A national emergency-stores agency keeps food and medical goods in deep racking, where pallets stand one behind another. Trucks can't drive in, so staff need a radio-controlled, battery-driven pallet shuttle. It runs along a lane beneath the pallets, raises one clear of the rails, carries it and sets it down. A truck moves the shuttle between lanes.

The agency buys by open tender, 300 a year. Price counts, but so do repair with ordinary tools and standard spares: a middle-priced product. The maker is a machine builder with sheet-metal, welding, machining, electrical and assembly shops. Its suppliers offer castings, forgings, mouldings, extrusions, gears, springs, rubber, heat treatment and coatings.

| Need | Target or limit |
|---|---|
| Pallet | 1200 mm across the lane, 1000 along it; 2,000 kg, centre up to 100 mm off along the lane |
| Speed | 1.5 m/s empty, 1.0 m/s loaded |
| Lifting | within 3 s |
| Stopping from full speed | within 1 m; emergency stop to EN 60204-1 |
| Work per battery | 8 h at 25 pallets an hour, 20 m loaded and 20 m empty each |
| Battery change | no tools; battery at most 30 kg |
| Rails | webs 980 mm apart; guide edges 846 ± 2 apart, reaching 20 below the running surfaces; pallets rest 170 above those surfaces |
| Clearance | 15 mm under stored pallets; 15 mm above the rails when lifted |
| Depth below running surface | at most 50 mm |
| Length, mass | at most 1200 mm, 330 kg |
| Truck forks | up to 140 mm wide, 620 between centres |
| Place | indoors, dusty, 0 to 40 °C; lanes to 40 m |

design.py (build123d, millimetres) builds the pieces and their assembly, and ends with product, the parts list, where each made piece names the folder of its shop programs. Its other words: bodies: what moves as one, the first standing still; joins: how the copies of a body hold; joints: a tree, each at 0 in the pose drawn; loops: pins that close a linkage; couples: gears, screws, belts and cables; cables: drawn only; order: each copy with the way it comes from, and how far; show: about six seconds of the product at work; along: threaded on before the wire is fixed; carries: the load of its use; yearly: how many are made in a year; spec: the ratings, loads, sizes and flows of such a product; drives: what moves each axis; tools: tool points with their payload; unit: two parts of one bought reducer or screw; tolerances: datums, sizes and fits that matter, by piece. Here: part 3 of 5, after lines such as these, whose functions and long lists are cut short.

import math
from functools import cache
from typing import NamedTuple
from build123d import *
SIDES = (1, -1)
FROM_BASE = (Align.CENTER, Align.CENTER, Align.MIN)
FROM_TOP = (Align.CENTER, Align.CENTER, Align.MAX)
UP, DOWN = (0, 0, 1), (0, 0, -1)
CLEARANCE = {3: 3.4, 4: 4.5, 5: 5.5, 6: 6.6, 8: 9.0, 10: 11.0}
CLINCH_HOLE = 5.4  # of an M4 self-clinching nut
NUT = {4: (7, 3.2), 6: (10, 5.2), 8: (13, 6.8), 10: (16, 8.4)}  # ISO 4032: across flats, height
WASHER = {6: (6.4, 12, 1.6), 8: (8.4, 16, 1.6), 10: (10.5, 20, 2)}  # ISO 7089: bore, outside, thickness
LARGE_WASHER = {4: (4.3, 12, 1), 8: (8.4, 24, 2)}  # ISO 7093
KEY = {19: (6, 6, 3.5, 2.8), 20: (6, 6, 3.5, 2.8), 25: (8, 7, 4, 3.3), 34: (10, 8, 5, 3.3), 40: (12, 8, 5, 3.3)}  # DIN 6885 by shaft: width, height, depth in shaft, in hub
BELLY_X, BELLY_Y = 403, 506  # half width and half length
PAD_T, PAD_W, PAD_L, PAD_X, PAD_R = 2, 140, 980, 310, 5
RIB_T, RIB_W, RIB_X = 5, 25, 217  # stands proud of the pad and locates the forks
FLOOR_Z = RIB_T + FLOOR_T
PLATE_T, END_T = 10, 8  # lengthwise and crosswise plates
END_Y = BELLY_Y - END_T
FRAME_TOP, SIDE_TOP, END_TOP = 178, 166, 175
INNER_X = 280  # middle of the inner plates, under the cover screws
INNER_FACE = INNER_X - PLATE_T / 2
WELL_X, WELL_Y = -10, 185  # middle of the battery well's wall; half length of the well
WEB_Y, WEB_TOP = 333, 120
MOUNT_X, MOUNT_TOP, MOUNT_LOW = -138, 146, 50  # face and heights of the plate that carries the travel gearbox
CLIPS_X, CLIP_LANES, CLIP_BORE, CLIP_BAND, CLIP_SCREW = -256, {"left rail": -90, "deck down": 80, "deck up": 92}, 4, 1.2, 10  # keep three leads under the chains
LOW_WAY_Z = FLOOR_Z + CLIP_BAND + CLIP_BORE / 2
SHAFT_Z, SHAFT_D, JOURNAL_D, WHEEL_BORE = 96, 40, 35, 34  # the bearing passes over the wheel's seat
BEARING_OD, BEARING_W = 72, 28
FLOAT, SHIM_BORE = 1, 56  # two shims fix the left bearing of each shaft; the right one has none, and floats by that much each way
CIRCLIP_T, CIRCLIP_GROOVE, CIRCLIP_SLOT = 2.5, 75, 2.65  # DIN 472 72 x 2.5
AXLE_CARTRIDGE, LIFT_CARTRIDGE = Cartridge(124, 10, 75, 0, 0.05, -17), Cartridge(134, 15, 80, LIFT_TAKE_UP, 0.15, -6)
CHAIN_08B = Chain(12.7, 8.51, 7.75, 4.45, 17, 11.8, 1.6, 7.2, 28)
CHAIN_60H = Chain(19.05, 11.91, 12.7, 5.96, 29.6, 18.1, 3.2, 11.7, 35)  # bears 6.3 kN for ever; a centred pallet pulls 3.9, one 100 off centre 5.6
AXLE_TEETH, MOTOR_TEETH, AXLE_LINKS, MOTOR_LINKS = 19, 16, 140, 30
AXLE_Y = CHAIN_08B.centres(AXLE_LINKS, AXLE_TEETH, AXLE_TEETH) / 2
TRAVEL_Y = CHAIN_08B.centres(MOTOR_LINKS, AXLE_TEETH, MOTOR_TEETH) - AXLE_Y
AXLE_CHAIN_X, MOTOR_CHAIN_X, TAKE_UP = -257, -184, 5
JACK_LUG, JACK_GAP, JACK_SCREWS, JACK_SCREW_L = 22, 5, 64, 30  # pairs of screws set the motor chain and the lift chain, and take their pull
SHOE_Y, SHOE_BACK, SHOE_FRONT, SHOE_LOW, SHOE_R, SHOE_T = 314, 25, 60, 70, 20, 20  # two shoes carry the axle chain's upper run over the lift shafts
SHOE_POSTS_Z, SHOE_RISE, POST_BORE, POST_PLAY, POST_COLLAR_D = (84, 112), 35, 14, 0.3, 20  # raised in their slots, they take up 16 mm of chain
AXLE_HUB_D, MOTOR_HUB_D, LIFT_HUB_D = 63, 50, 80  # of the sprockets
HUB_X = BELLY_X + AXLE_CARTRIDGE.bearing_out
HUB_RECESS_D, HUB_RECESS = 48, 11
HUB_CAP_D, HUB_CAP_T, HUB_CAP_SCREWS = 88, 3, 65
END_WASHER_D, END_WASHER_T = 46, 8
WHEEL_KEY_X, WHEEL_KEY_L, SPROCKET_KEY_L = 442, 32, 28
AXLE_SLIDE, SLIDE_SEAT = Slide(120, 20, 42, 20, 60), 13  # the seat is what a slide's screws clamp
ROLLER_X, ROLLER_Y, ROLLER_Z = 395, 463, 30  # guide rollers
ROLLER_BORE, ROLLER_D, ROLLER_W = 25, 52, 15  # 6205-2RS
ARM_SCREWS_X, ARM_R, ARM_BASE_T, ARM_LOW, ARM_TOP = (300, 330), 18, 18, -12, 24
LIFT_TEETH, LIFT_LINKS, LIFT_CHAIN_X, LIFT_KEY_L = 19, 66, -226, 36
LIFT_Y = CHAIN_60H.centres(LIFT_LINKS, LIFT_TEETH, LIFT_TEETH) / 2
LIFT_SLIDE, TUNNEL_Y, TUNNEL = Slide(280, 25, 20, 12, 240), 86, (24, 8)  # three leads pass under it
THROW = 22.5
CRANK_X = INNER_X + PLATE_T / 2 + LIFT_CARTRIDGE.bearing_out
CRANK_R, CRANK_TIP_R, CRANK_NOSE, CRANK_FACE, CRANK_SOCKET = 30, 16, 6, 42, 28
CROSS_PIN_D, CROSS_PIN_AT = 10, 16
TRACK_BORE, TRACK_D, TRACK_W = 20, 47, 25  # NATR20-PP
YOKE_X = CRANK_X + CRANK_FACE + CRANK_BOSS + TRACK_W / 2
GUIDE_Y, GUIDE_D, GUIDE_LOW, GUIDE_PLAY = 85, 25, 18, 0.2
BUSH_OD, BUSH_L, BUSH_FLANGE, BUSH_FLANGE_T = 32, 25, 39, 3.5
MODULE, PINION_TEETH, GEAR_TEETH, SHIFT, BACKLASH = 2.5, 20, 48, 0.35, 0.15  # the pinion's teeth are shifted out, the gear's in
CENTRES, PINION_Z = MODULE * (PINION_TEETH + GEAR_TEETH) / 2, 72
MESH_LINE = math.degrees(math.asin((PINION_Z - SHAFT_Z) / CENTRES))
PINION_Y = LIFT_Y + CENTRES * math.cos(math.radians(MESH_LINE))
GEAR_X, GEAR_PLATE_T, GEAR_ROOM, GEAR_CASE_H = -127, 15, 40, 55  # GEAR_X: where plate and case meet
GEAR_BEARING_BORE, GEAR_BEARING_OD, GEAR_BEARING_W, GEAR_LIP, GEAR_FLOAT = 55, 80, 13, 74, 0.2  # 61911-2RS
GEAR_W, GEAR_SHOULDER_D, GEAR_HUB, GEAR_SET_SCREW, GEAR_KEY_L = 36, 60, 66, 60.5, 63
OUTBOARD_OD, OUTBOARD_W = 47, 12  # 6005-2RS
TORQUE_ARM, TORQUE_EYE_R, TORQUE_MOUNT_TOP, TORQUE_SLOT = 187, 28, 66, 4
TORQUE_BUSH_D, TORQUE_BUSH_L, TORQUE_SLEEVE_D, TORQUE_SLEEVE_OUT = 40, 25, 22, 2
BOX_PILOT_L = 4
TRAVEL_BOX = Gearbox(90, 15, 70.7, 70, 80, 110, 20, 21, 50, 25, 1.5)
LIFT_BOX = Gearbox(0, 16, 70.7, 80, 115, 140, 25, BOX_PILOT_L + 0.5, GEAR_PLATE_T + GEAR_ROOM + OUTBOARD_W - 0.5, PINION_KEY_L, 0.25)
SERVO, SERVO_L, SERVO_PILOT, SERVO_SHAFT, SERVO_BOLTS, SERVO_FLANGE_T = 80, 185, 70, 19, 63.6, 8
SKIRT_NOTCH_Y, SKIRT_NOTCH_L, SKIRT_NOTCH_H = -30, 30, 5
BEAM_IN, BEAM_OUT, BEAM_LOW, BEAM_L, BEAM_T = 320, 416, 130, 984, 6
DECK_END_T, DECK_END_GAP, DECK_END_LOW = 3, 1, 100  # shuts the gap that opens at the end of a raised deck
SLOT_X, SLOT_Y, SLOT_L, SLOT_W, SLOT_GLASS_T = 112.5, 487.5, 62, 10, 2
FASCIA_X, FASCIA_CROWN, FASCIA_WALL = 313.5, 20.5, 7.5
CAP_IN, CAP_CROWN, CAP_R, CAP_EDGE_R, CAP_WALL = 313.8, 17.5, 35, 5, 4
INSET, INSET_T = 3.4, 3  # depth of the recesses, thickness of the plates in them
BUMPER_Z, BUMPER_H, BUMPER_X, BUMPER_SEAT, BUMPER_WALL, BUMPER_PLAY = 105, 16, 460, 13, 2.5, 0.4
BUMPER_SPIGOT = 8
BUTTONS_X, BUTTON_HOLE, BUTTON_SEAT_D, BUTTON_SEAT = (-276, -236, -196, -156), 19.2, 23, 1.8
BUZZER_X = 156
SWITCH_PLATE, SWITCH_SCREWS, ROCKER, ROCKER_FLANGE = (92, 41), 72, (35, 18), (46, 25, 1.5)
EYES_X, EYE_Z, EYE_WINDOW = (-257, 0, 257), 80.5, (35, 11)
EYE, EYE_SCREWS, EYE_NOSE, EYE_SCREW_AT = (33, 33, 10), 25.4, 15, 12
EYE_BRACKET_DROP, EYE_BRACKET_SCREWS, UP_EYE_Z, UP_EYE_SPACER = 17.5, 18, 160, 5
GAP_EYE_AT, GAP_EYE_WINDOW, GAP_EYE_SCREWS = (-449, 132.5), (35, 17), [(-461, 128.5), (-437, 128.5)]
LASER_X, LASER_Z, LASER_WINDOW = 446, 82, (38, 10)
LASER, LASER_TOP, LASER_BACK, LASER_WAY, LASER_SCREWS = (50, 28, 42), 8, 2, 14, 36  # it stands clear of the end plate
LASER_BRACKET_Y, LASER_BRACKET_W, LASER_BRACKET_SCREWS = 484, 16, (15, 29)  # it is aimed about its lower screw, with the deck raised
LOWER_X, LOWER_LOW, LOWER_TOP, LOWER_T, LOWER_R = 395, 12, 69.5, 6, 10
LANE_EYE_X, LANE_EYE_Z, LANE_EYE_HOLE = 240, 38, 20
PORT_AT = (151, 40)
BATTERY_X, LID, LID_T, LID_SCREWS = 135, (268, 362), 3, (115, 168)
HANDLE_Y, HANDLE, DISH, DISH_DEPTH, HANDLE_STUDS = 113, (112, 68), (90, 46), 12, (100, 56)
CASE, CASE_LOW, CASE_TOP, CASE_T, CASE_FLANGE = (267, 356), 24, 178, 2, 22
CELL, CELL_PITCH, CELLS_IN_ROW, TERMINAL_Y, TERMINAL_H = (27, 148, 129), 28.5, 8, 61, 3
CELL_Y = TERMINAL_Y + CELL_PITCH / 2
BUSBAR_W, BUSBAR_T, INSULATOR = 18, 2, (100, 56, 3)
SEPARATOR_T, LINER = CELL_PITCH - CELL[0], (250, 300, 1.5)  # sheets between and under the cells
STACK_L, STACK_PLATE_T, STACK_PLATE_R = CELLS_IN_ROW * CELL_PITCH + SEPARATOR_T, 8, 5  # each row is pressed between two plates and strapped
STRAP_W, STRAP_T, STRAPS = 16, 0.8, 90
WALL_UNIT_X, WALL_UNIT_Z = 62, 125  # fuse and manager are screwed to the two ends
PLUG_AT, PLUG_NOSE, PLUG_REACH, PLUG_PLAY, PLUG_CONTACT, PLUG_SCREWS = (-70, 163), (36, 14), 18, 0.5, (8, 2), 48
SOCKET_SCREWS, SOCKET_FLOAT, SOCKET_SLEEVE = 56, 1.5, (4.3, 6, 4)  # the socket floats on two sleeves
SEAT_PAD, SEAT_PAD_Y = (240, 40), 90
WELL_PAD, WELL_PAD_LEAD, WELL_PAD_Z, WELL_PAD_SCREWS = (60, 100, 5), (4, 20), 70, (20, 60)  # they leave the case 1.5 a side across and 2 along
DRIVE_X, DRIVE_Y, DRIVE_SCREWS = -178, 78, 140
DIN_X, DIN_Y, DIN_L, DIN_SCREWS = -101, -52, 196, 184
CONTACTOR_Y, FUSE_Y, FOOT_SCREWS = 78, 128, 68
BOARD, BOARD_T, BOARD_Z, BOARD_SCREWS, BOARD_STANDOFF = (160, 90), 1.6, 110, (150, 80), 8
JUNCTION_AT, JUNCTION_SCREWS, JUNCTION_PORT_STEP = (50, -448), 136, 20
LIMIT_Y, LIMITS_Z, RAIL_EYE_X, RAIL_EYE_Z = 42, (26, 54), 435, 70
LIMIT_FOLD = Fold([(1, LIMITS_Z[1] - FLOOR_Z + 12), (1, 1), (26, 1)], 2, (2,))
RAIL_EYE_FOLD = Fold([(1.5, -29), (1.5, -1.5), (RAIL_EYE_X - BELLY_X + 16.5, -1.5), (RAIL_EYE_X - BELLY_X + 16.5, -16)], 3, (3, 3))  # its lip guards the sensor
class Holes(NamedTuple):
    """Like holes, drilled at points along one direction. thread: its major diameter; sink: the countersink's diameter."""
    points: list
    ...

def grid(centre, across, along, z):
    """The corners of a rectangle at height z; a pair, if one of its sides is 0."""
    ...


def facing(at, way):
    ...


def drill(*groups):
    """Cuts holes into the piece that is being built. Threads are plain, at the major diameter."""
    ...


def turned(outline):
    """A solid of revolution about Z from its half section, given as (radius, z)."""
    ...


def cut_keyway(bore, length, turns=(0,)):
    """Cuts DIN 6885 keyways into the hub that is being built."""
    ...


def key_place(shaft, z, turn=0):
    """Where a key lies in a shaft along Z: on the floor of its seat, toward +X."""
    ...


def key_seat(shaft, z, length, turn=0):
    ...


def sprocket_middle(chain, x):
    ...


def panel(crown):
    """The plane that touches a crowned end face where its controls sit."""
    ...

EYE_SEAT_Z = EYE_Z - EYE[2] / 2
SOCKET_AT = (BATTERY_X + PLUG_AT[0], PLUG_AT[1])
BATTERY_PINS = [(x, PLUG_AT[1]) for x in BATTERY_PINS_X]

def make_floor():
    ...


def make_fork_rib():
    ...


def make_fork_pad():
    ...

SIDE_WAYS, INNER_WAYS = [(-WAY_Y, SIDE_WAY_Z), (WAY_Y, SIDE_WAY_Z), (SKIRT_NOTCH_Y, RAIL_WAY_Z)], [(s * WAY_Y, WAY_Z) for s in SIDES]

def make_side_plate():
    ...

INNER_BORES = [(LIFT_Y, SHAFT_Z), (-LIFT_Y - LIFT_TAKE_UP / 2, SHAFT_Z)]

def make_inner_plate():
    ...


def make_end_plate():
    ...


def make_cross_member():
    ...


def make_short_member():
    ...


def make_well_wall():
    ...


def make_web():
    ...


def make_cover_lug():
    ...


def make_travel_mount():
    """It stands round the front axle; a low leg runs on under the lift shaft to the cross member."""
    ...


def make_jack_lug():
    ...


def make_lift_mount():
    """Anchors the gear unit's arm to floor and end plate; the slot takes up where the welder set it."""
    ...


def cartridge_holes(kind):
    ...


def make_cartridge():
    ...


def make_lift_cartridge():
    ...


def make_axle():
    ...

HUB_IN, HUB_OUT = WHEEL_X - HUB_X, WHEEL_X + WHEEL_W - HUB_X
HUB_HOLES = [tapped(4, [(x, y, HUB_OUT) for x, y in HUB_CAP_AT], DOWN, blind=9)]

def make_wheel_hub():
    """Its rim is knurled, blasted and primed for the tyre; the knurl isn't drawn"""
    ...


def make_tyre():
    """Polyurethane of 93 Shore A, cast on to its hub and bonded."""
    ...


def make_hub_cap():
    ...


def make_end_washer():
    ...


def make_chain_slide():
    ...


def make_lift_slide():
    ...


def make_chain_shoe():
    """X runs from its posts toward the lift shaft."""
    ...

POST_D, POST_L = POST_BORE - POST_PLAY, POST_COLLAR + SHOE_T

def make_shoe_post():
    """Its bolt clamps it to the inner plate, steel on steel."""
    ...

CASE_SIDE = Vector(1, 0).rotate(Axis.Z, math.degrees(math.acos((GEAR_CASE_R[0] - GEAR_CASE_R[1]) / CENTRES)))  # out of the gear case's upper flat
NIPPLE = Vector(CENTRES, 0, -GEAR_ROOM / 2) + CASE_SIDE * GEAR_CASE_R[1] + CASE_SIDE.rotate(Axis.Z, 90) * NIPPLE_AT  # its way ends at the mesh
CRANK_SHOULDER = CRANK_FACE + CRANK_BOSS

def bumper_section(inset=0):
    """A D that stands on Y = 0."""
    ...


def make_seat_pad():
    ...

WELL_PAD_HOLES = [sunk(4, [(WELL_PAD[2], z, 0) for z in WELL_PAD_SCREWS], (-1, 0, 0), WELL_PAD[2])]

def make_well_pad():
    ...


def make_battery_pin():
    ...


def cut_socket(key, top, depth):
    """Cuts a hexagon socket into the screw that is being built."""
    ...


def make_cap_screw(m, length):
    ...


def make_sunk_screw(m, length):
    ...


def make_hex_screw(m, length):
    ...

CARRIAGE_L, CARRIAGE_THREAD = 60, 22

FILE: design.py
def make_carriage_bolt():
    """DIN 603 M8."""
    with BuildPart() as bolt:
        with BuildSketch(Plane.XZ):
            with BuildLine():
                Polyline((0, 4.5), (0, -CARRIAGE_L), (3.25, -CARRIAGE_L), (4, 0.75 - CARRIAGE_L), (4, CARRIAGE_THREAD - CARRIAGE_L), (3.6, CARRIAGE_THREAD - CARRIAGE_L), (3.6, 0), (10, 0))
                TangentArc((0, 4.5), (10, 0), tangent=(1, 0))
            make_face()
        revolve(axis=Axis.Z)
        Box(8, 8, 5, align=FROM_TOP)
    return bolt.part


def make_dowel(d, length):
    return turned([(0, 0), (0.4 * d, 0), (d / 2, 0.1 * d), (d / 2, length - 0.1 * d), (0.4 * d, length), (0, length)])


def make_grease_nipple():
    """DIN 71412 A, M6."""
    with BuildPart() as nipple:
        with BuildSketch():
            RegularPolygon(3.5, 6, major_radius=False)
        extrude(amount=3)
        add(turned([(0, -5.5), (2.4, -5.5), (3, -4.9), (3, 3), (2.45, 4.4), (2.45, 5.8), (3.25, 6.8), (3.25, 7.9), (1.6, 10.5), (0, 10.5)]))
    return nipple.part


def make_torque_bush():
    """Rubber bonded between two steel sleeves; the outer one starts at z = 0."""
    bore, sleeve, r, near, far = 5.1, TORQUE_SLEEVE_D / 2, TORQUE_BUSH_D / 2, -TORQUE_SLEEVE_OUT, TORQUE_BUSH_L + TORQUE_SLEEVE_OUT
    return turned([(bore, near), (sleeve, near), (sleeve, 1), (r - 1.5, 1), (r - 1.5, 0), (r, 0), (r, TORQUE_BUSH_L), (r - 1.5, TORQUE_BUSH_L), (r - 1.5, TORQUE_BUSH_L - 1),
                   (sleeve, TORQUE_BUSH_L - 1), (sleeve, far), (bore, far)])


def make_set_screw():
    with BuildPart() as screw:
        add(turned([(0, -10), (2.4, -10), (3, -9.4), (3, 0), (0, 0)]))
        cut_socket(3, 0, 3.5)
    return screw.part


@cache
def make_nut(m, flats=0, height=0):
    flats, height = NUT.get(m, (flats, height))
    with BuildPart() as nut:
        with BuildSketch():
            RegularPolygon(flats / 2, 6, major_radius=False)
            Circle(m / 2, mode=Mode.SUBTRACT)
        extrude(amount=height)
    return nut.part


def make_lock_nut(m):
    (flats, height), collar = NUT[m], max(1.8, 0.3 * m)
    with BuildPart() as nut:
        add(make_nut(m))
        add(turned([(m / 2, height), (0.47 * flats, height), (0.4 * flats, height + collar), (m / 2, height + collar)]))
    return nut.part


@cache
def make_ring(bore, outside, width, edge=0.0):
    """A washer, spacer or bearing ring that stands on z = 0."""
    with BuildPart() as ring:
        Cylinder(outside / 2, width, align=FROM_BASE)
        Cylinder(bore / 2, width, align=FROM_BASE, mode=Mode.SUBTRACT)
        if edge:
            chamfer(ring.edges().filter_by(GeomType.CIRCLE), edge)
    return ring.part


def make_bearing(bore, outside, width, shoulder):
    """Inner and outer ring of a sealed bearing; the seals lie below the rings' faces."""
    r, seal = shoulder / 2 + 0.05, outside / 2 - 0.13 * (outside - bore)
    outer = turned([(r, 0.5), (seal, 0.5), (seal, 0), (outside / 2 - 0.6, 0), (outside / 2, 0.6), (outside / 2, width - 0.6), (outside / 2 - 0.6, width), (seal, width), (seal, width - 0.5), (r, width - 0.5)])
    return make_ring(bore, shoulder, width, 0.6), outer


def make_circlip():
    with BuildPart() as clip:
        with BuildSketch():
            Circle(CIRCLIP_GROOVE / 2)
            with Locations((0, -1.3)):
                Circle(CIRCLIP_GROOVE / 2 - 5.1, mode=Mode.SUBTRACT)
            with Locations(*[(s * 8, -31.8) for s in SIDES]):
                Circle(3.6)
                Circle(1.5, mode=Mode.SUBTRACT)  # for the pliers
            Rectangle(9.6, CIRCLIP_GROOVE, align=(Align.CENTER, Align.MAX), mode=Mode.SUBTRACT)
        extrude(amount=CIRCLIP_T)
    return clip.part


@cache
def make_key(shaft, length):
    width, height, _, _ = KEY[shaft]
    with BuildPart() as key:
        with BuildSketch():
            SlotOverall(length, width - 0.02)  # h9
        extrude(amount=height)
        chamfer(key.edges().group_by(Axis.Z)[0] + key.edges().group_by(Axis.Z)[-1], 0.4)
    return key.part


def make_cross_pin():
    r, length = CROSS_PIN_D / 2, 2 * CRANK_R
    with BuildPart() as pin:
        add(turned([(r - 2, 0), (r - 1, 0), (r, -2.2), (r, 2.2 - length), (r - 1, -length), (r - 2, -length)]))
        with Locations((0, -r)):
            Box(1.2, 2 * r, length, align=FROM_TOP, mode=Mode.SUBTRACT)
    return pin.part


def make_bush():
    bore, low = GUIDE_D / 2, BUSH_FLANGE_T - BUSH_L
    return turned([(bore + 0.6, low), (BUSH_OD / 2 - 0.6, low), (BUSH_OD / 2, low + 0.6), (BUSH_OD / 2, 0), (BUSH_FLANGE / 2, 0), (BUSH_FLANGE / 2, BUSH_FLANGE_T),
                   (bore + 0.6, BUSH_FLANGE_T), (bore, BUSH_FLANGE_T - 0.6), (bore, low + 0.6)])


def make_weld_stud():
    return turned([(0, 0), (3.75, 0), (3.75, 1), (3, 1), (3, 15.4), (2.4, 16), (0, 16)])


def make_clinch_nut():
    return turned([(2, 2), (3.95, 2), (3.95, 0), (CLINCH_HOLE / 2, 0), (CLINCH_HOLE / 2, -0.9), (2, -0.9)])


def make_cable_bush(hole, bore, length):
    """Its flange lies on z = 0."""
    return turned([(bore / 2, 1.5), (hole / 2 + 1.5, 1.5), (hole / 2 + 1.5, 0), (hole / 2, 0), (hole / 2, -length), (bore / 2, -length)])


def make_cable_clip():
    """The cable runs along Y; the screw stands on +X."""
    with BuildPart() as clip:
        with BuildSketch(Plane.XZ):
            Rectangle(CLIP_SCREW + 5, 2 * CLIP_BAND, align=(Align.MIN, Align.MIN))
            with Locations((0, LOW_WAY_Z - FLOOR_Z)):
                Circle(CLIP_BORE / 2 + CLIP_BAND)
                Circle(CLIP_BORE / 2, mode=Mode.SUBTRACT)
        extrude(amount=5, both=True)
        drill(Holes([(CLIP_SCREW, 0, 0)], UP, 4.4, 2 * CLIP_BAND))
    return clip.part


def make_standoff():
    with BuildPart() as standoff:
        with BuildSketch():
            RegularPolygon(2.75, 6, major_radius=False, rotation=90)
        extrude(amount=BOARD_STANDOFF)
        Cylinder(1.5, 6, align=FROM_TOP)
        with Locations((0, 0, BOARD_STANDOFF)):
            Cylinder(1.5, 6, align=FROM_TOP, mode=Mode.SUBTRACT)
    return standoff.part


def set_screw_z(chain):
    return chain.sprocket_length / 2


def make_sprocket(chain, teeth, bore, hub):
    """Its teeth are centred on z = 0, the hub points along +Z; a tooth gap and the keyway point along +X."""
    pitch, seat, flank = chain.radius(teeth), 0.505 * chain.roller + 0.05, 0.12 * chain.roller * (teeth + 2)
    tips, span = pitch + 0.22 * chain.pitch, math.radians(70 - 45 / teeth)
    end = (pitch - seat * math.cos(span), seat * math.sin(span))
    centre = Vector(pitch - (seat + flank) * math.cos(span), (seat + flank) * math.sin(span))
    turn = math.atan2(centre.Y, centre.X) - math.acos((centre.length ** 2 + (tips + 0.3) ** 2 - flank ** 2) / (2 * centre.length * (tips + 0.3)))
    tip = ((tips + 0.3) * math.cos(turn), (tips + 0.3) * math.sin(turn))
    half, side, root = chain.tooth / 2, 0.1 * chain.pitch, tips - 0.45 * chain.pitch
    with BuildSketch() as gap:
        with BuildLine():
            RadiusArc(tip, end, flank)
            ThreePointArc(end, (pitch - seat, 0), (end[0], -end[1]))
            RadiusArc((end[0], -end[1]), (tip[0], -tip[1]), flank)
            Polyline((tip[0], -tip[1]), (tips + 2, -tip[1]), (tips + 2, tip[1]), tip)
        make_face()
    with BuildPart() as sprocket:
        add(turned([(bore / 2, -half), (root, -half), (tips, side - half), (tips, half - side), (root, half), (hub / 2, half), (hub / 2, chain.sprocket_length - half), (bore / 2, chain.sprocket_length - half)]))
        with BuildSketch():
            with PolarLocations(0, teeth):
                add(gap.sketch)
        extrude(amount=half, both=True, mode=Mode.SUBTRACT)
        cut_keyway(bore, chain.sprocket_length)
        drill(Holes([(0, hub / 2, set_screw_z(chain))], (0, -1, 0), 6, hub / 2))
    return sprocket.part


def chain_pins(chain, links, first, second):
    """Pins of a chain round a sprocket at the origin and one on +X, clockwise from the top of the first."""
    centres, r1, r2 = chain.centres(links, first, second), chain.radius(first), chain.radius(second)
    lean = math.asin((r1 - r2) / centres)
    run, wrap = centres * math.cos(lean) / chain.pitch, second * (0.5 - lean / math.pi)
    pins = []
    for k in range(links):
        s = (k - first * lean / 2 / math.pi) % links
        if s < run:
            pins.append(Vector(r1 * math.sin(lean), r1 * math.cos(lean)) + Vector(math.cos(lean), -math.sin(lean)) * s * chain.pitch)
        elif s < run + wrap:
            pins.append(Vector(centres, 0) + Vector(0, r2).rotate(Axis.Z, -math.degrees(lean) - (s - run) * 360 / second))
        elif s < 2 * run + wrap:
            pins.append(Vector(centres + r2 * math.sin(lean), -r2 * math.cos(lean)) - Vector(math.cos(lean), math.sin(lean)) * (s - run - wrap) * chain.pitch)
        else:
            pins.append(Vector(0, -r1).rotate(Axis.Z, math.degrees(lean) - (s - 2 * run - wrap) * 360 / first))
    return pins


def make_chain(chain, links, first, second):
    with BuildSketch() as plate:
        SlotCenterToCenter(chain.pitch, chain.plate)
    with BuildPart() as inner:
        for s in SIDES:
            extrude(plate.sketch.moved(Pos(0, 0, s * chain.inside / 2)), amount=s * chain.plate_t)
        with GridLocations(chain.pitch, 0, 2, 1):
            Cylinder(chain.roller / 2, chain.inside)
            Cylinder(chain.pin / 2 + 0.04, chain.pin_length, mode=Mode.SUBTRACT)
    with BuildPart() as outer:
        for s in SIDES:
            extrude(plate.sketch.moved(Pos(0, 0, s * (chain.inside / 2 + chain.plate_t + 0.1))), amount=s * chain.plate_t)
        with GridLocations(chain.pitch, 0, 2, 1):
            Cylinder(chain.pin / 2, chain.pin_length)
    pins = chain_pins(chain, links, first, second)
    places = [Location((p + q) / 2, math.degrees(math.atan2(q.Y - p.Y, q.X - p.X))) for p, q in zip(pins, pins[1:] + pins[:1])]
    return Part(Compound([(outer if k % 2 else inner).part.solid().moved(place) for k, place in enumerate(places)]).wrapped)


def servo_outline():
    with BuildSketch() as outline:
        Rectangle(SERVO, SERVO)
        Circle(52, mode=Mode.INTERSECT)
    return outline.sketch


BOX_ADAPTER, BOX_CARRIER, BOX_END_THREAD = 38, 24, 18


def make_gearbox_case(box, thread):
    """Its face bears on z = 0 and the output points along +Z; the servo is bolted to the far end."""
    with BuildPart() as case:
        if box.flange:
            with BuildSketch():
                RectangleRounded(box.flange, box.flange, 9)
            extrude(amount=-box.flange_t)
        Cylinder(box.pilot / 2 - 0.02, BOX_PILOT_L, align=FROM_BASE)
        Cylinder(box.body / 2, box.length - 14, align=FROM_TOP)
        extrude(servo_outline().moved(Pos(0, 0, -box.length)), amount=14)
        add(turned([(0, 4), (box.shaft / 2 + 5.05, 4), (box.shaft / 2 + 5.05, -9.95), (box.body / 2 - 11.95, -9.95), (box.body / 2 - 11.95, -10.05 - BOX_CARRIER), (8, -10.05 - BOX_CARRIER), (8, BOX_ADAPTER + 3.05 - box.length),
                    (18.05, BOX_ADAPTER + 3.05 - box.length), (18.05, 4 - box.length), (SERVO_PILOT / 2, 4 - box.length), (SERVO_PILOT / 2, -box.length), (0, -box.length)]), mode=Mode.SUBTRACT)
        drill(Holes(grid((0, 0), SERVO_BOLTS, SERVO_BOLTS, -box.length), UP, 5, 14), Holes(grid((0, 0), box.bolts, box.bolts, 0), DOWN, thread, box.flange_t))
    return case.part


def box_key_z(box):
    return box.shoulder + box.key / 2 + box.key_margin


def make_gearbox_output(box):
    """The planet carrier with its keyed shaft."""
    r = box.shaft / 2
    with BuildPart() as output:
        add(turned([(0, box.reach), (r - 0.8, box.reach), (r, box.reach - 0.8), (r, box.shoulder), (r + 5, box.shoulder), (r + 5, -10), (box.body / 2 - 12, -10), (box.body / 2 - 12, -10 - BOX_CARRIER), (0, -10 - BOX_CARRIER)]))
        add(key_seat(box.shaft, box_key_z(box), box.key), mode=Mode.SUBTRACT)
        with Locations((0, 0, -10 - BOX_CARRIER)):
            Cylinder(7.1, 20, align=FROM_BASE, mode=Mode.SUBTRACT)  # room for the sun
        drill(Holes([(0, 0, box.reach)], DOWN, 8, BOX_END_THREAD))
    return output.part


def make_gearbox_input(box):
    """The keyed input hub with its sun shaft."""
    z, (width, _, _, depth) = -box.length, KEY[SERVO_SHAFT]
    with BuildPart() as hub:
        add(turned([(0, 9 - BOX_CARRIER), (7, 9 - BOX_CARRIER), (7, z + BOX_ADAPTER + 3), (18, z + BOX_ADAPTER + 3), (18, z + 4.05), (SERVO_SHAFT / 2, z + 4.05), (SERVO_SHAFT / 2, z + 35), (0, z + 35)]))
        with Locations((0, 0, z + 35)):
            Box(SERVO_SHAFT / 2 + depth, width, 35, align=(Align.MIN, Align.CENTER, Align.MAX), mode=Mode.SUBTRACT)
    return hub.part


SERVO_ENCODER, SERVO_BRAKE, SERVO_PLUGS = 26, 36, (78, 13)  # lengths; the plugs from the rear end
SERVO_KEY_AT, SERVO_KEY_L = 20, 25


def make_servo_case():
    """Frame 80 servo: flange, stator, brake and encoder cap, with its two sockets on +Y."""
    with BuildPart() as case:
        extrude(servo_outline(), amount=SERVO_ENCODER - SERVO_L)
        Cylinder(SERVO_PILOT / 2 - 0.02, 3, align=FROM_BASE)
        Cylinder(36, SERVO_L, align=FROM_TOP)
        with Locations(*grid((0, 0), SERVO_BOLTS + 8, SERVO_BOLTS + 8, -SERVO_FLANGE_T)):
            Cylinder(11.5, SERVO_L, align=FROM_TOP, mode=Mode.SUBTRACT)  # room for the screws' driver
        with Locations((0, 0, SERVO_ENCODER + SERVO_BRAKE - SERVO_L)):
            add(make_ring(78, 120, 1.5), mode=Mode.SUBTRACT)  # seam of the brake's housing
        with Locations(*[(0, SERVO / 2, z - SERVO_L) for z in SERVO_PLUGS]):
            Box(22, 24, 20)
        add(turned([(0, 3), (10.05, 3), (10.05, -14.95), (21.5, -14.95), (21.5, SERVO_ENCODER + SERVO_BRAKE - SERVO_L), (6.05, SERVO_ENCODER + SERVO_BRAKE - SERVO_L), (6.05, 9.95 - SERVO_L), (0, 9.95 - SERVO_L)]), mode=Mode.SUBTRACT)
        drill(Holes(grid((0, 0), SERVO_BOLTS, SERVO_BOLTS, 0), DOWN, CLEARANCE[5], SERVO_FLANGE_T))
    return case.part


def make_servo_rotor():
    back = SERVO_ENCODER + SERVO_BRAKE + 1 - SERVO_L
    with BuildPart() as rotor:
        add(turned([(0, 35), (SERVO_SHAFT / 2, 35), (SERVO_SHAFT / 2, 3), (10, 3), (10, -15), (21, -15), (21, back), (6, back), (6, 10 - SERVO_L), (0, 10 - SERVO_L)]))
        add(key_seat(SERVO_SHAFT, SERVO_KEY_AT, SERVO_KEY_L), mode=Mode.SUBTRACT)
    return rotor.part


def barrel_body(depth):
    """A 19 mm panel fitting: its head bears on z = 0."""
    return turned([(0, 2), (10.2, 2), (11, 1.2), (11, 0), (9.5, 0), (9.5, -16), (8.5, -16), (8.5, -depth), (0, -depth)])


def make_button_body():
    with BuildPart() as body:
        add(barrel_body(30))
        with Locations((0, 0, 2)):
            Cylinder(8.45, 0.5, mode=Mode.SUBTRACT)  # light ring
            Cylinder(7.3, 2.5, align=FROM_TOP, mode=Mode.SUBTRACT)
        with Locations((0, 0, -0.5)):
            Cylinder(8, 1, align=FROM_TOP, mode=Mode.SUBTRACT)  # keeps the button's rim
        with Locations(*grid((0, 0), 9.5, 0, -30), *grid((0, 0), 0, 9.5, -30)):
            Box(0.5, 2.8, 7, align=FROM_TOP)
    return body.part


def make_button_face():
    return turned([(0, -1.5), (7.95, -1.5), (7.95, -0.5), (7.25, -0.5), (7.25, 2.05), (7, 2.3), (0, 2.3)])


BUZZER_L, STOP_L = 34, 38


def make_buzzer():
    with BuildPart() as buzzer:
        add(barrel_body(BUZZER_L))
        with Locations((0, 0, 2)):
            with PolarLocations(4.5, 6):
                Cylinder(0.9, 2, mode=Mode.SUBTRACT)
    return buzzer.part


def make_stop_body():
    with BuildPart() as body:
        add(barrel_body(STOP_L))
        with Locations((0, 0, 2)):
            Cylinder(6.05, 5, align=FROM_TOP, mode=Mode.SUBTRACT)
    return body.part


def make_stop_head():
    with BuildPart() as head:
        with Locations((0, 0, 8)):
            Cylinder(15, 11, align=FROM_BASE)
        fillet(head.edges().sort_by(Axis.Z)[-1], 6)
        with Locations((0, 0, -3)):
            Cylinder(6, 12, align=FROM_BASE)
    return head.part


def make_switch_body():
    """Its flange lies under the switch plate, at z = 0."""
    with BuildPart() as body:
        with BuildSketch():
            RectangleRounded(*ROCKER_FLANGE[:2], 3.2)
        extrude(amount=-ROCKER_FLANGE[2])
        Box(ROCKER[0] - 1, ROCKER[1] - 1, 24, align=FROM_TOP)
        Box(ROCKER[0] - 4, ROCKER[1] - 3, 6, align=FROM_TOP, mode=Mode.SUBTRACT)
        with Locations(*grid((0, 0), 20, 0, -24)):
            Box(0.8, 6.3, 8, align=FROM_TOP)
    return body.part


def make_switch_rocker():
    half = ROCKER[0] / 2 - 2.1
    with BuildPart() as rocker:
        with BuildSketch(Plane.XZ):
            Polygon((-half, -4), (0, -6), (half, -4), (half, 0.4), (0, 0.8), (-half, 2.6), align=None)
        extrude(amount=ROCKER[1] / 2 - 1.6, both=True)
    return rocker.part


def make_photocell():
    """It looks along -X and stands on z = 0."""
    with BuildPart() as cell:
        with Locations((-EYE_NOSE, 0)):
            Box(*EYE, align=(Align.MIN, Align.CENTER, Align.MIN))
        with Locations(*[facing((-EYE_NOSE, s * 7, EYE[2] / 2), (1, 0, 0)) for s in SIDES]):
            Cylinder(3.5, 0.5, align=FROM_BASE, mode=Mode.SUBTRACT)  # lenses
        drill(Holes(grid((EYE_SCREW_AT, 0), 0, EYE_SCREWS, 0), UP, 3.2, EYE[2]))
    return cell.part


GAP_EYE_H = 10

def make_gap_sensor():
    with BuildPart() as sensor:
        with BuildSketch():
            RectangleRounded(GAP_EYE_WINDOW[0] - 1, GAP_EYE_WINDOW[1] - 1, 2)
        extrude(amount=GAP_EYE_H)
        drill(Holes([(x - GAP_EYE_AT[0], y - GAP_EYE_AT[1], 0) for x, y in GAP_EYE_SCREWS], UP, 3.2, GAP_EYE_H))
    return sensor.part


def make_laser():
    """It looks along +Z, with its face on z = 0, and hangs from its top."""
    with BuildPart() as laser:
        with Locations((0, LASER_TOP)):
            Box(*LASER, align=(Align.CENTER, Align.MAX, Align.MAX))
        Cylinder(5.5, END_T, align=FROM_BASE)  # lens tube
        drill(Holes(grid((0, LASER_TOP), LASER_SCREWS, 0, LASER_BRACKET_Y + LASER_BACK - END_Y), (0, -1, 0), 3.6, LASER[1]))
    return laser.part


PROXIMITY_L, LANE_EYE_L, SENSING_GAP = 45, 50, 2


def make_proximity_switch():
    """M12 x 1; it looks along +Z from z = 0."""
    return turned([(0, 0), (5.5, 0), (6, -0.5), (6, 6 - PROXIMITY_L), (4, 6 - PROXIMITY_L), (4, -PROXIMITY_L), (0, -PROXIMITY_L)])


def make_lane_sensor():
    """Its M18 x 1 nose is screwed into the end plate up to the hexagon; it looks along +Z from z = 0."""
    with BuildPart() as sensor:
        add(turned([(0, 0), (8.5, 0), (9, -0.5), (9, 6 - LANE_EYE_L), (7, 6 - LANE_EYE_L), (7, -LANE_EYE_L), (0, -LANE_EYE_L)]))
        with BuildSketch(Plane.XY.offset(-END_T)):
            RegularPolygon(11, 6, major_radius=False)
        extrude(amount=-6)
    return sensor.part


RIBBON_L = 2 * (BUMPER_X - BUMPER_SPIGOT) - 4


def make_ribbon_switch():
    """It fills the bumper's hollow, and so trips within the first 1.5 mm."""
    with BuildPart() as ribbon:
        extrude(Plane.YZ * bumper_section(BUMPER_WALL), amount=RIBBON_L / 2, both=True)
    return ribbon.part


def make_block(length, width, height):
    with BuildPart() as block:
        Box(length, width, height, align=FROM_BASE)
    return block.part


def make_footed(length, width, height, screws, foot):
    """A box with a mounting ear at each end along X."""
    with BuildPart() as unit:
        Box(length, width, height, align=FROM_BASE)
        fillet(unit.edges().filter_by(Axis.Z), 2)
        Box(screws + 10, min(width, 24), foot, align=FROM_BASE)
        drill(Holes(grid((0, 0), screws, 0, 0), UP, CLEARANCE[4], foot))
    return unit.part


DRIVE, JUNCTION, RADIO, FUSE_BOX = (128, 40, 90), (124, 32, 22), (70, 50, 26), (56, 28, 32)
CONTACTOR_D, CONTACTOR_H, FOOT_T = 54, 58, 4


def make_drive():
    with BuildPart() as drive:
        add(make_footed(*DRIVE, DRIVE_SCREWS, FOOT_T))
        with Locations((0, DRIVE[1] / 2, 12)):
            with GridLocations(10, 0, 11, 1):
                Box(6, 16, DRIVE[2] - 20, align=FROM_BASE, mode=Mode.SUBTRACT)  # cooling fins
        with Locations((0, -4, DRIVE[2])):
            Box(110, 16, 8, align=FROM_BASE)  # plug-in terminals
    return drive.part


def make_junction_box():
    with BuildPart() as box:
        add(make_footed(*JUNCTION, JUNCTION_SCREWS, FOOT_T))
        with Locations((0, 0, JUNCTION[2])):
            with GridLocations(JUNCTION_PORT_STEP, 16, 6, 2):
                Cylinder(5, 10, align=FROM_BASE)  # M8 sockets with their plugs
    return box.part


def make_contactor():
    with BuildPart() as contactor:
        Cylinder(CONTACTOR_D / 2, CONTACTOR_H, align=FROM_BASE)
        Box(FOOT_SCREWS + 10, 20, FOOT_T, align=FROM_BASE)
        with Locations(*grid((0, 0), 26, 0, CONTACTOR_H)):
            Cylinder(6, 10, align=FROM_BASE)  # shrouded studs
        drill(Holes(grid((0, 0), FOOT_SCREWS, 0, 0), UP, CLEARANCE[4], FOOT_T))
    return contactor.part


DIN_W, DIN_H = 35, 7.5  # EN 60715


def make_din_rail():
    with BuildPart() as rail:
        Box(DIN_W - 8, DIN_L, DIN_H, align=FROM_BASE)
        with Locations((0, 0, DIN_H)):
            Box(DIN_W, DIN_L, 1, align=FROM_TOP)
        with Locations((0, 0, 1)):
            Box(DIN_W - 10, DIN_L, DIN_H, align=FROM_BASE, mode=Mode.SUBTRACT)
        drill(Holes(grid((0, 0), 0, DIN_SCREWS, 0), UP, CLEARANCE[4], 1))
    return rail.part


DIN_UNITS = {"PLC": (-96, 90, 86, 70), "Safety relay": (-38, 99, 22.5, 100), "Converter": (-8, 90, 32, 96), "Terminals": (24, 60, 28, 45)}  # y, then length, width, height


def make_din_unit(name):
    """It clips over the rail, whose foot is at z = 0."""
    _, length, width, height = DIN_UNITS[name]
    with BuildPart() as unit:
        with Locations((0, 0, DIN_H - 3)):
            Box(length, width, height, align=FROM_BASE)
        with Locations(*grid((0, 0), length, 0, DIN_H - 3 + height)):
            Box(28, width, 12, align=FROM_TOP, mode=Mode.SUBTRACT)  # terminal steps
        with Locations((0, 0, DIN_H)):
            Box(DIN_W, width, 1, align=FROM_TOP, mode=Mode.SUBTRACT)
            Box(DIN_W - 1.2, width, 3, align=FROM_TOP, mode=Mode.SUBTRACT)
    return unit.part


def make_cell():
    with BuildPart() as cell:
        Box(*CELL, align=FROM_BASE)
        fillet(cell.edges().filter_by(Axis.Z), 2)
        with Locations(*grid((0, 0), 0, 2 * TERMINAL_Y, CELL[2])):
            Cylinder(8, TERMINAL_H, align=FROM_BASE)
        drill(Holes(grid((0, 0), 0, 2 * TERMINAL_Y, CELL[2] + TERMINAL_H), DOWN, 6, 8))
    return cell.part


def make_cable_lug():
    with BuildPart() as lug:
        with BuildSketch():
            with Locations((0, 7)):
                SlotOverall(26, 12, rotation=90)
            Circle(3.2, mode=Mode.SUBTRACT)
        extrude(amount=BUSBAR_T)
    return lug.part


def make_strap():
    with BuildPart() as strap:
        with BuildSketch():
            RectangleRounded(STACK_L + 2 * (STACK_PLATE_T + STRAP_T), CELL[1] + 2 * STRAP_T, STACK_PLATE_R + STRAP_T)
            RectangleRounded(STACK_L + 2 * STACK_PLATE_T, CELL[1], STACK_PLATE_R, mode=Mode.SUBTRACT)
        extrude(amount=STRAP_W / 2, both=True)
    return strap.part


BMS, PLUG, PACK_FUSE, SOCKET = (16, 80, 110), (58, 22, 30), (22, 58, 30), (40, 24, 12)
WALL_UNIT_TOP, WALL_UNIT_THREADS = 15, Holes(grid((0, 0), 0, PLUG_SCREWS, 0), (1, 0, 0), 4, 9)


def make_battery_plug():
    with BuildPart() as plug:
        Box(*PLUG, align=FROM_BASE)
        Box(*[side + 2 * PLUG_PLAY for side in PLUG_NOSE], PLUG_REACH + PLUG_CONTACT[1], align=FROM_BASE, mode=Mode.SUBTRACT)
        with Locations(*grid((0, 0), PLUG_NOSE[0] / 2, 0, PLUG_REACH)):
            Cylinder(PLUG_CONTACT[0] / 2, PLUG_CONTACT[1], align=FROM_BASE)  # sprung power contacts, as the socket presses them in
        chamfer(plug.faces().sort_by(Axis.Z)[0].inner_wires()[0].edges(), 1)
        drill(Holes(grid((0, 0), PLUG_SCREWS, 0, 0), UP, 4, 9))
    return plug.part


def make_wall_unit(size):
    """Its back bears on x = 0, with two tapped holes at z = 0."""
    with BuildPart() as unit:
        with Locations((0, 0, WALL_UNIT_TOP)):
            Box(*size, align=(Align.MIN, Align.CENTER, Align.MAX))
        fillet(unit.edges().filter_by(Axis.Z).group_by(Axis.X)[-1], 4)
        drill(WALL_UNIT_THREADS)
    return unit.part


def make_battery_socket():
    _, sleeve, sleeve_l = SOCKET_SLEEVE
    with BuildPart() as socket:
        Box(*PLUG_NOSE, CASE_LOW + CASE_T + PLUG_REACH - FLOOR_Z, align=FROM_BASE)
        chamfer(socket.edges().group_by(Axis.Z)[-1], 2)
        Box(*SOCKET, align=FROM_BASE)
        Box(SOCKET_SCREWS + 14, SOCKET[1], sleeve_l - 0.2, align=FROM_BASE)
        drill(Holes(grid((0, 0), SOCKET_SCREWS, 0, 0), UP, sleeve + 2 * SOCKET_FLOAT, sleeve_l))
    return socket.part


KNUCKLE, HANDLE_STUD_L = (0, DISH[1] / 2 - 8, -5), 10


def make_handle_dish():
    """A recessed handle's dish: its flange lies on z = 0, with four studs under it."""
    with BuildPart() as dish:
        with BuildSketch():
            RectangleRounded(*HANDLE, 3)
        extrude(amount=1.2)
        with BuildSketch():
            RectangleRounded(*DISH, 4)
        extrude(amount=-DISH_DEPTH)
        with BuildSketch(Plane.XY.offset(1.2)):
            RectangleRounded(DISH[0] - 2.4, DISH[1] - 2.4, 3)
        extrude(amount=-DISH_DEPTH, mode=Mode.SUBTRACT)
        with GridLocations(*HANDLE_STUDS, 2, 2):
            Cylinder(2, HANDLE_STUD_L, align=FROM_TOP)
        with Locations((0, KNUCKLE[1], -DISH_DEPTH)):
            Box(30, 12, DISH_DEPTH, align=FROM_BASE)  # holds the return spring and the stops
        with Locations(KNUCKLE):
            Cylinder(3.55, 30, rotation=(0, 90, 0), mode=Mode.SUBTRACT)
    return dish.part


def make_handle_bail():
    with BuildPart() as bail:
        with BuildSketch(Plane.XY.offset(-8.5)):
            RectangleRounded(DISH[0] - 9, DISH[1] - 9, 10)
            RectangleRounded(DISH[0] - 23, DISH[1] - 23, 3, mode=Mode.SUBTRACT)
        extrude(amount=7)
        fillet(bail.edges().group_by(Axis.Z)[0] + bail.edges().group_by(Axis.Z)[-1], 3.4)
    return bail.part


# ---- Places. Shafts and ends run front before rear, their sides right before left.

def lengthwise(x):
    """X along the lane, Y up, Z to the right."""
    return Location(Plane(origin=(x, 0, 0), x_dir=(0, 1, 0), z_dir=(1, 0, 0)))


def crosswise(y):
    """X to the right, Y up, Z to the front."""
    return Location(Plane(origin=(0, y, 0), x_dir=(1, 0, 0), z_dir=(0, -1, 0)))


def leftward(x, y, z):
    """X to the front, Y up, Z to the left."""
    return Location(Plane(origin=(x, y, z), x_dir=(0, -1, 0), z_dir=(-1, 0, 0)))


def on_shaft(x, y, turn, side=1, z=SHAFT_Z):
    """Z along a cross shaft, toward that side; X turned up from the lane by turn."""
    return lengthwise(x) * Pos(y, z) * Rot(0, 0, turn) * (Location() if side > 0 else FLIP)


def within(places, *inner):
    return [place * (spot if isinstance(spot, Location) else Pos(*spot)) for place in places for spot in inner]


def heads(holes, out=0):
    """Where the screws of these holes bear, that far out of their mouths."""
    return [facing(Vector(p) - Vector(holes.along) * out, -Vector(holes.along)) for p in holes.points]


FLIP, HALF_TURN, HERE = Rot(180, 0, 0), Rot(0, 0, 180), [Location()]
HALVES = [Location(), HALF_TURN]
ENDS = within(HALVES, crosswise(-BELLY_Y))
ON_FLOOR = [Pos(0, 0, FLOOR_Z)]

SIDE_PLATES = [lengthwise(BELLY_X - PLATE_T), lengthwise(-BELLY_X)]
WELL_WALL = lengthwise(WELL_X - PLATE_T / 2)
WELL_PADS = [Location(Plane(origin=(x, y, WELL_PAD_Z), x_dir=way, z_dir=Vector(way).cross(Vector(UP)))) for x, y, way in (
    (WELL_X + PLATE_T / 2, 0, (1, 0, 0)), (INNER_FACE, 0, (-1, 0, 0)), (BATTERY_X, -WELL_Y, (0, 1, 0)), (BATTERY_X, WELL_Y, (0, -1, 0)))]

# Both chains run a whole number of pitches and a half, so the rear shafts stand half a turn from the front ones.
AXLES, LIFT_SHAFTS = [((-y, 90), (y, 270)) for y in (AXLE_Y, LIFT_Y)]
AXLE_CARTRIDGES, LIFT_CARTRIDGES = [[on_shaft(s * x, y, 0, s) for y, _ in shafts for s in SIDES] for shafts, x in ((AXLES, BELLY_X), (LIFT_SHAFTS, INNER_X + PLATE_T / 2))]
BEARINGS = within(AXLE_CARTRIDGES, (0, 0, AXLE_CARTRIDGE.bearing_in)) + within(LIFT_CARTRIDGES, (0, 0, LIFT_CARTRIDGE.bearing_in))
LIFT_BOLTS = within([on_shaft(s * (INNER_X + PLATE_T / 2), y, 0, s) for y, _ in INNER_BORES[::-1] for s in SIDES], *heads(cartridge_holes(LIFT_CARTRIDGE)))
SHOES = [lengthwise(AXLE_CHAIN_X) * Pos(-SHOE_Y, 0), leftward(AXLE_CHAIN_X, SHOE_Y, 0)]
POSTS = [on_shaft(-INNER_FACE, y, 0, z=z) for y in (-SHOE_Y, SHOE_Y) for z in SHOE_POSTS_Z]
SLIDE_SCREWS = grid((AXLE_CHAIN_X, 0), 0, AXLE_SLIDE.screws, FLOOR_Z + SLIDE_SEAT) + grid((LIFT_CHAIN_X, 0), 0, LIFT_SLIDE.screws, FLOOR_Z + SLIDE_SEAT)
WHEELS = [on_shaft(s * HUB_X, y, turn, s) for y, turn in AXLES for s in SIDES]
AXLE_AT, LIFT_SHAFT_AT = [[on_shaft(0, y, turn) for y, turn in shafts] for shafts in (AXLES, LIFT_SHAFTS)]
AXLE_SPROCKETS = [AXLE_AT[0] * Pos(0, 0, MOTOR_CHAIN_X)] + within(AXLE_AT, (0, 0, AXLE_CHAIN_X))
LIFT_SPROCKETS = within(LIFT_SHAFT_AT, (0, 0, LIFT_CHAIN_X))
FAR_PIN = max(chain_pins(CHAIN_08B, MOTOR_LINKS, AXLE_TEETH, MOTOR_TEETH), key=lambda pin: pin.X)
MOTOR_TURN = math.degrees(math.atan2(FAR_PIN.Y, FAR_PIN.X - AXLE_Y - TRAVEL_Y))
MOTOR_SPROCKET = on_shaft(MOTOR_CHAIN_X, TRAVEL_Y, MOTOR_TURN)
GEAR_TURN = 90
PINION_TURN = MESH_LINE + 180 + 180 / PINION_TEETH - (GEAR_TURN - MESH_LINE) * GEAR_TEETH / PINION_TEETH
GEAR_UNIT, GEAR, PINION = on_shaft(GEAR_X, LIFT_Y, MESH_LINE), on_shaft(GEAR_X, LIFT_Y, GEAR_TURN), on_shaft(GEAR_X, PINION_Y, PINION_TURN, z=PINION_Z)
GEAR_BEARINGS = within([GEAR_UNIT], (0, 0, 0), (0, 0, -GEAR_ROOM - GEAR_BEARING_W))
OUTBOARD, TORQUE_EYE = within([GEAR_UNIT], (CENTRES, 0, -GEAR_ROOM - OUTBOARD_W), (TORQUE_ARM, 0, 0))
TORQUE_WASHERS = within([TORQUE_EYE], (0, 0, TORQUE_BUSH_L + TORQUE_SLEEVE_OUT), Pos(0, 0, -TORQUE_SLEEVE_OUT - PLATE_T) * FLIP)
NIPPLE_SEAT = GEAR_UNIT * facing(NIPPLE, CASE_SIDE)
SET_SCREWS = (within(AXLE_SPROCKETS, facing((0, SHAFT_D / 2 + 10, set_screw_z(CHAIN_08B)), (0, 1, 0))) + within(LIFT_SPROCKETS, facing((0, SHAFT_D / 2 + 10, set_screw_z(CHAIN_60H)), (0, 1, 0)))
              + [GEAR * facing((0, SHAFT_D / 2 + 10, -GEAR_SET_SCREW), (0, 1, 0)), MOTOR_SPROCKET * facing((0, TRAVEL_BOX.shaft / 2 + 10, set_screw_z(CHAIN_08B)), (0, 1, 0))])
GEARBOXES = [leftward(MOUNT_X, TRAVEL_Y, SHAFT_Z), GEAR_UNIT * Pos(CENTRES, 0, GEAR_PLATE_T) * Rot(0, 180, 0)]
OUTPUTS = [on_shaft(MOUNT_X, TRAVEL_Y, MOTOR_TURN, -1), PINION * Pos(0, 0, GEAR_PLATE_T) * FLIP]
TRAVEL_BOLTS = within(GEARBOXES[:1], *grid((0, 0), TRAVEL_BOX.bolts, TRAVEL_BOX.bolts, END_T))
SERVOS = [at * Pos(0, 0, -box.length) for at, box in zip(GEARBOXES, (TRAVEL_BOX, LIFT_BOX))]
JACKS = (within([crosswise(TRAVEL_Y - TRAVEL_BOX.flange / 2 - JACK_GAP)], *grid((MOUNT_X, SHAFT_Z), 0, JACK_SCREWS, 0))
         + within([HALF_TURN * crosswise(LIFT_Y - LIFT_CARTRIDGE.flange / 2 - JACK_GAP)], *[Pos(-s * (INNER_X + PLATE_T / 2), SHAFT_Z) * turn for s, turn in zip(SIDES, HALVES[::-1])]))
JACK_OUT = JACK_SCREW_L - END_T - JACK_GAP
CRANK_COVERS = [on_shaft(s * BELLY_X, y, 180 * (y < 0), s) for y, _ in LIFT_SHAFTS for s in SIDES]
WAYS = [on_shaft(s * x, y, 0, s, z) for x, ways in ((BELLY_X, SIDE_WAYS), (INNER_X + PLATE_T / 2, INNER_WAYS)) for s in SIDES for y, z in ways]
DECK_ENDS = within(HALVES, *[crosswise(s * (BEAM_L + DECK_END_T) / 2) for s in SIDES])
CRANKS = [on_shaft(s * CRANK_X, y, 270, s) for y, _ in LIFT_SHAFTS for s in SIDES]
TRACKS = within(CRANKS, (THROW, 0, CRANK_SHOULDER))
GUIDES = [Pos(s * YOKE_X, y) * turn for s, turn in zip(SIDES, HALVES) for y in (-GUIDE_Y, GUIDE_Y)]
ROLLERS = within(HALVES, *[(s * ROLLER_X, -ROLLER_Y, ROLLER_Z) for s in SIDES])
ARM_SCREWS = within(ENDS, *[(s * x, ROLLER_Z) for s in SIDES for x in ARM_SCREWS_X])
WASHER_T, LARGE_WASHER_T = WASHER[8][2], LARGE_WASHER[8][2]


def behind(holes):
    """Where the nuts of these holes bear."""
    return [facing(Vector(p) + Vector(holes.along) * holes.depth, holes.along) for p in holes.points]


def both_decks(points, way=UP):
    """Screws of the right deck and their mirror images."""
    return [facing((s * x, y, z), (s * way[0], way[1], way[2])) for s in SIDES for x, y, z in points]


FASCIA_PANEL, CAP_PANELS = ENDS[0] * Location(panel(FASCIA_CROWN)), within(ENDS, Location(panel(CAP_CROWN)))
BUTTONS = within([FASCIA_PANEL], *[(x, 0, -BUTTON_SEAT) for x in BUTTONS_X])
BUZZER = FASCIA_PANEL * Pos(BUZZER_X, 0, -BUTTON_SEAT)
SWITCH = FASCIA_PANEL * Pos(0, 0, -INSET)
PORTS = within(ENDS, (*PORT_AT, LOWER_T))
BUMPERS = within(ENDS, (0, BUMPER_Z, BUMPER_SEAT))
EYES = within(ENDS, *[Location(Plane(origin=(x, EYE_SEAT_Z, -END_T), x_dir=DOWN, z_dir=(0, 1, 0))) for x in EYES_X])
UP_EYES = within(ENDS, *[Location(Plane(origin=(s * SLOT_X, UP_EYE_Z, -END_T - UP_EYE_SPACER), x_dir=(0, -1, 0), z_dir=DOWN)) for s in SIDES])
LANE_EYES = within(ENDS, *[(s * LANE_EYE_X, LANE_EYE_Z) for s in SIDES])
LASER_BRACKETS = within(HALVES, *[Pos(s * BELLY_X, -LASER_BRACKET_Y, LASER_Z + LASER_TOP) * turn for s, turn in zip(SIDES, HALVES)])
AERIAL, AERIAL_Z = (44, 12, 6), 153
LIMIT_BRACKET = Pos(-YOKE_X, LIMIT_Y, FLOOR_Z) * Rot(0, 0, -90)
RAIL_BRACKETS = [Pos(s * BELLY_X, SKIRT_NOTCH_Y, RAIL_EYE_Z) * turn for s, turn in zip(SIDES, HALVES)]
LIMIT_REACH, RAIL_REACH = GUIDE_Y - GUIDE_D / 2 - SENSING_GAP - LIMIT_Y, 9  # the rail sensors look down from 19.5 above the rail
PROXIMITY_SEATS = within([LIMIT_BRACKET], *[facing((0, 0, z - FLOOR_Z), (-1, 0, 0)) for z in LIMITS_Z]) + within(RAIL_BRACKETS, facing((RAIL_EYE_X - BELLY_X, 0, -RAIL_EYE_FOLD.t), DOWN))
PROXIMITY_NUTS = [nut for seat, fold in zip(PROXIMITY_SEATS, 2 * [LIMIT_FOLD] + 2 * [RAIL_EYE_FOLD]) for nut in (seat, seat * Pos(0, 0, -fold.t) * FLIP)]
JUNCTIONS = within(HALVES, (*JUNCTION_AT, FLOOR_Z))
BOARD_X = WELL_X - PLATE_T / 2 - BOARD_STANDOFF
BOARD_AT = leftward(BOARD_X, 0, BOARD_Z)
SOCKET_SLEEVES = within(ON_FLOOR, *grid(SOCKET_AT, SOCKET_SCREWS, 0, 0))
BATTERY = [Pos(BATTERY_X, 0, 0)]
CELL_XS = [(k - (CELLS_IN_ROW - 1) / 2) * CELL_PITCH for k in range(CELLS_IN_ROW)]
CASE_FLOOR = CASE_LOW + CASE_T
CELL_LOW = CASE_FLOOR + LINER[2]
STACKS = within(BATTERY, *[(0, s * CELL_Y, CELL_LOW + CELL[2] / 2) for s in SIDES])
TERMINAL_Z = CELL_LOW + CELL[2] + TERMINAL_H
BUSBARS = [Pos(x + CELL_PITCH / 2, s * (CELL_Y + (-1) ** k * TERMINAL_Y), TERMINAL_Z) for s in SIDES for k, x in enumerate(CELL_XS[:-1])] + [Pos(CELL_XS[-1], 0, TERMINAL_Z) * Rot(0, 0, 90)]
CASE_ENDS = within(within(BATTERY, *HALVES), Pos(0, -CASE[1] / 2) * Rot(0, 0, 90))
WALL_UNITS = within(CASE_ENDS, (CASE_T, WALL_UNIT_X, WALL_UNIT_Z))
HANDLES = within(BATTERY, *[Pos(0, s * HANDLE_Y, CASE_TOP + LID_T) * HALF_TURN for s in SIDES])

if __name__ == "__main__":
    def at(places, piece):
        return [place * piece for place in places]

    shaft_inner, shaft_outer = make_bearing(JOURNAL_D, BEARING_OD, BEARING_W, 47)
    gear_inner, gear_outer = make_bearing(GEAR_BEARING_BORE, GEAR_BEARING_OD, GEAR_BEARING_W, 62)
    guide_inner, guide_outer = make_bearing(ROLLER_BORE, ROLLER_D, ROLLER_W, 33.6)
    pinion_inner, pinion_outer = make_bearing(LIFT_BOX.shaft, OUTBOARD_OD, OUTBOARD_W, 32)
    track_inner, track_outer = make_bearing(TRACK_BORE, TRACK_D, TRACK_W, 37)
    assembly = Compound(children=[
        Pos(0, 0, RIB_T) * make_floor(),  # Floor-1
        *at(within(HALVES, (RIB_X, 0)), make_fork_rib()),  # Fork rib
        *at(within(HALVES, (PAD_X, 0, RIB_T - PAD_T)), make_fork_pad()),  # Fork pad
        *at(SIDE_PLATES, make_side_plate()),  # Side plate
        *at([lengthwise(s * INNER_X - PLATE_T / 2) for s in SIDES], make_inner_plate()),  # Inner plate
        *at(ENDS, make_end_plate()),  # End plate
        crosswise(-WELL_Y) * make_cross_member(),  # Cross member-1
        crosswise(WELL_Y + END_T) * make_short_member(),  # Short member-1
        WELL_WALL * make_well_wall(),  # Well wall-1
        *at(within([crosswise(-WEB_Y), crosswise(WEB_Y)], *[(s * (BELLY_X + INNER_X - PLATE_T / 2) / 2, (FLOOR_Z + WEB_TOP) / 2) for s in SIDES]), make_web()),  # Web
        *at(within(HALVES, (0, -END_Y, FRAME_TOP)), make_cover_lug()),  # Cover lug
        leftward(MOUNT_X, 0, 0) * make_travel_mount(),  # Travel mount-1
        *at(JACKS, make_jack_lug()),  # Jack lug
        lengthwise(GEAR_X - TORQUE_SLEEVE_OUT - PLATE_T) * make_lift_mount(),  # Lift mount-1
        *at(WELL_PADS, make_well_pad()),  # Well pad
        *at(within(WELL_PADS, *heads(WELL_PAD_HOLES[0])), make_sunk_screw(4, 12)),  # Well pad screw
        *at(within(BATTERY, *[(0, s * SEAT_PAD_Y, FLOOR_Z) for s in SIDES]), make_seat_pad()),  # Seat pad
        *at(within(BATTERY, *[(x, y, FLOOR_Z) for x, y in BATTERY_PINS]), make_battery_pin()),  # Battery pin
        *at(within(BATTERY, *[Pos(x, y, RIB_T) * FLIP for x, y in BATTERY_PINS]), make_sunk_screw(5, 16)),  # Battery pin screw
        *at(AXLE_CARTRIDGES, make_cartridge()),  # Cartridge
        *at(LIFT_CARTRIDGES, make_lift_cartridge()),  # Lift cartridge
        *at(BEARINGS, shaft_outer),  # Shaft bearing outer ring
        *at(BEARINGS, shaft_inner),  # Shaft bearing inner ring
        *at(within(BEARINGS[1::2], (0, 0, BEARING_W), (0, 0, -FLOAT)), make_ring(SHIM_BORE, BEARING_OD - 0.1, FLOAT)),  # Shim
        *at(within(BEARINGS, (0, 0, -FLOAT - CIRCLIP_T)), make_circlip()),  # Circlip
        *at(within(AXLE_CARTRIDGES, *heads(cartridge_holes(AXLE_CARTRIDGE))), make_cap_screw(8, 20)),  # Cartridge screw
        *at(LIFT_BOLTS, make_ring(*WASHER[8])),  # Cartridge washer
        *at(within(LIFT_BOLTS, (0, 0, WASHER_T)), make_hex_screw(8, 25)),  # Cartridge bolt
        *at(AXLE_AT, make_axle()),  # Axle
        *at([sprocket * key_place(SHAFT_D, sprocket_middle(CHAIN_08B, 0)) for sprocket in AXLE_SPROCKETS], make_key(SHAFT_D, SPROCKET_KEY_L)),  # Axle key
        *at(AXLE_SPROCKETS, make_sprocket(CHAIN_08B, AXLE_TEETH, SHAFT_D, AXLE_HUB_D)),  # Axle sprocket
        *at(within(WHEELS, key_place(WHEEL_BORE, WHEEL_KEY_X - HUB_X)), make_key(WHEEL_BORE, WHEEL_KEY_L)),  # Wheel key
        *at(WHEELS, make_wheel_hub()),  # Wheel hub
        *at(WHEELS, make_tyre()),  # Tyre
        *at(within(WHEELS, (0, 0, HUB_OUT - HUB_RECESS)), make_end_washer()),  # End washer
        *at(within(WHEELS, (0, 0, HUB_OUT - HUB_RECESS + END_WASHER_T)), make_sunk_screw(10, 25)),  # Wheel screw
        *at(within(WHEELS, (0, 0, HUB_OUT)), make_hub_cap()),  # Hub cap
        *at(within(WHEELS, *heads(HUB_HOLES[0], HUB_CAP_T)), make_sunk_screw(4, 10)),  # Hub cap screw
        lengthwise(AXLE_CHAIN_X) * Pos(-AXLE_Y, SHAFT_Z) * make_chain(CHAIN_08B, AXLE_LINKS, AXLE_TEETH, AXLE_TEETH),  # Axle chain-1
        lengthwise(AXLE_CHAIN_X) * Pos(0, FLOOR_Z) * make_chain_slide(),  # Chain slide-1
        lengthwise(LIFT_CHAIN_X) * Pos(0, FLOOR_Z) * make_lift_slide(),  # Lift slide-1
        *at(within(HERE, *SLIDE_SCREWS), make_cap_screw(4, 16)),  # Slide screw
        *at(SHOES, make_chain_shoe()),  # Chain shoe
        *at(POSTS, make_shoe_post()),  # Shoe post
        *at(within(POSTS, Pos(0, 0, -PLATE_T) * FLIP), make_carriage_bolt()),  # Shoe bolt
        *at(within(POSTS, (0, 0, POST_L)), make_ring(*LARGE_WASHER[8])),  # Shoe washer
        *at(within(POSTS, (0, 0, POST_L + LARGE_WASHER_T)), make_lock_nut(8)),  # Shoe nut
        lengthwise(MOTOR_CHAIN_X) * Pos(-AXLE_Y, SHAFT_Z) * make_chain(CHAIN_08B, MOTOR_LINKS, AXLE_TEETH, MOTOR_TEETH),  # Motor chain-1
        MOTOR_SPROCKET * make_sprocket(CHAIN_08B, MOTOR_TEETH, TRAVEL_BOX.shaft, MOTOR_HUB_D),  # Motor sprocket-1
        OUTPUTS[0] * key_place(TRAVEL_BOX.shaft, box_key_z(TRAVEL_BOX)) * make_key(TRAVEL_BOX.shaft, TRAVEL_BOX.key),  # Motor key-1
        GEARBOXES[0] * make_gearbox_case(TRAVEL_BOX, 6),  # Travel gearbox-1
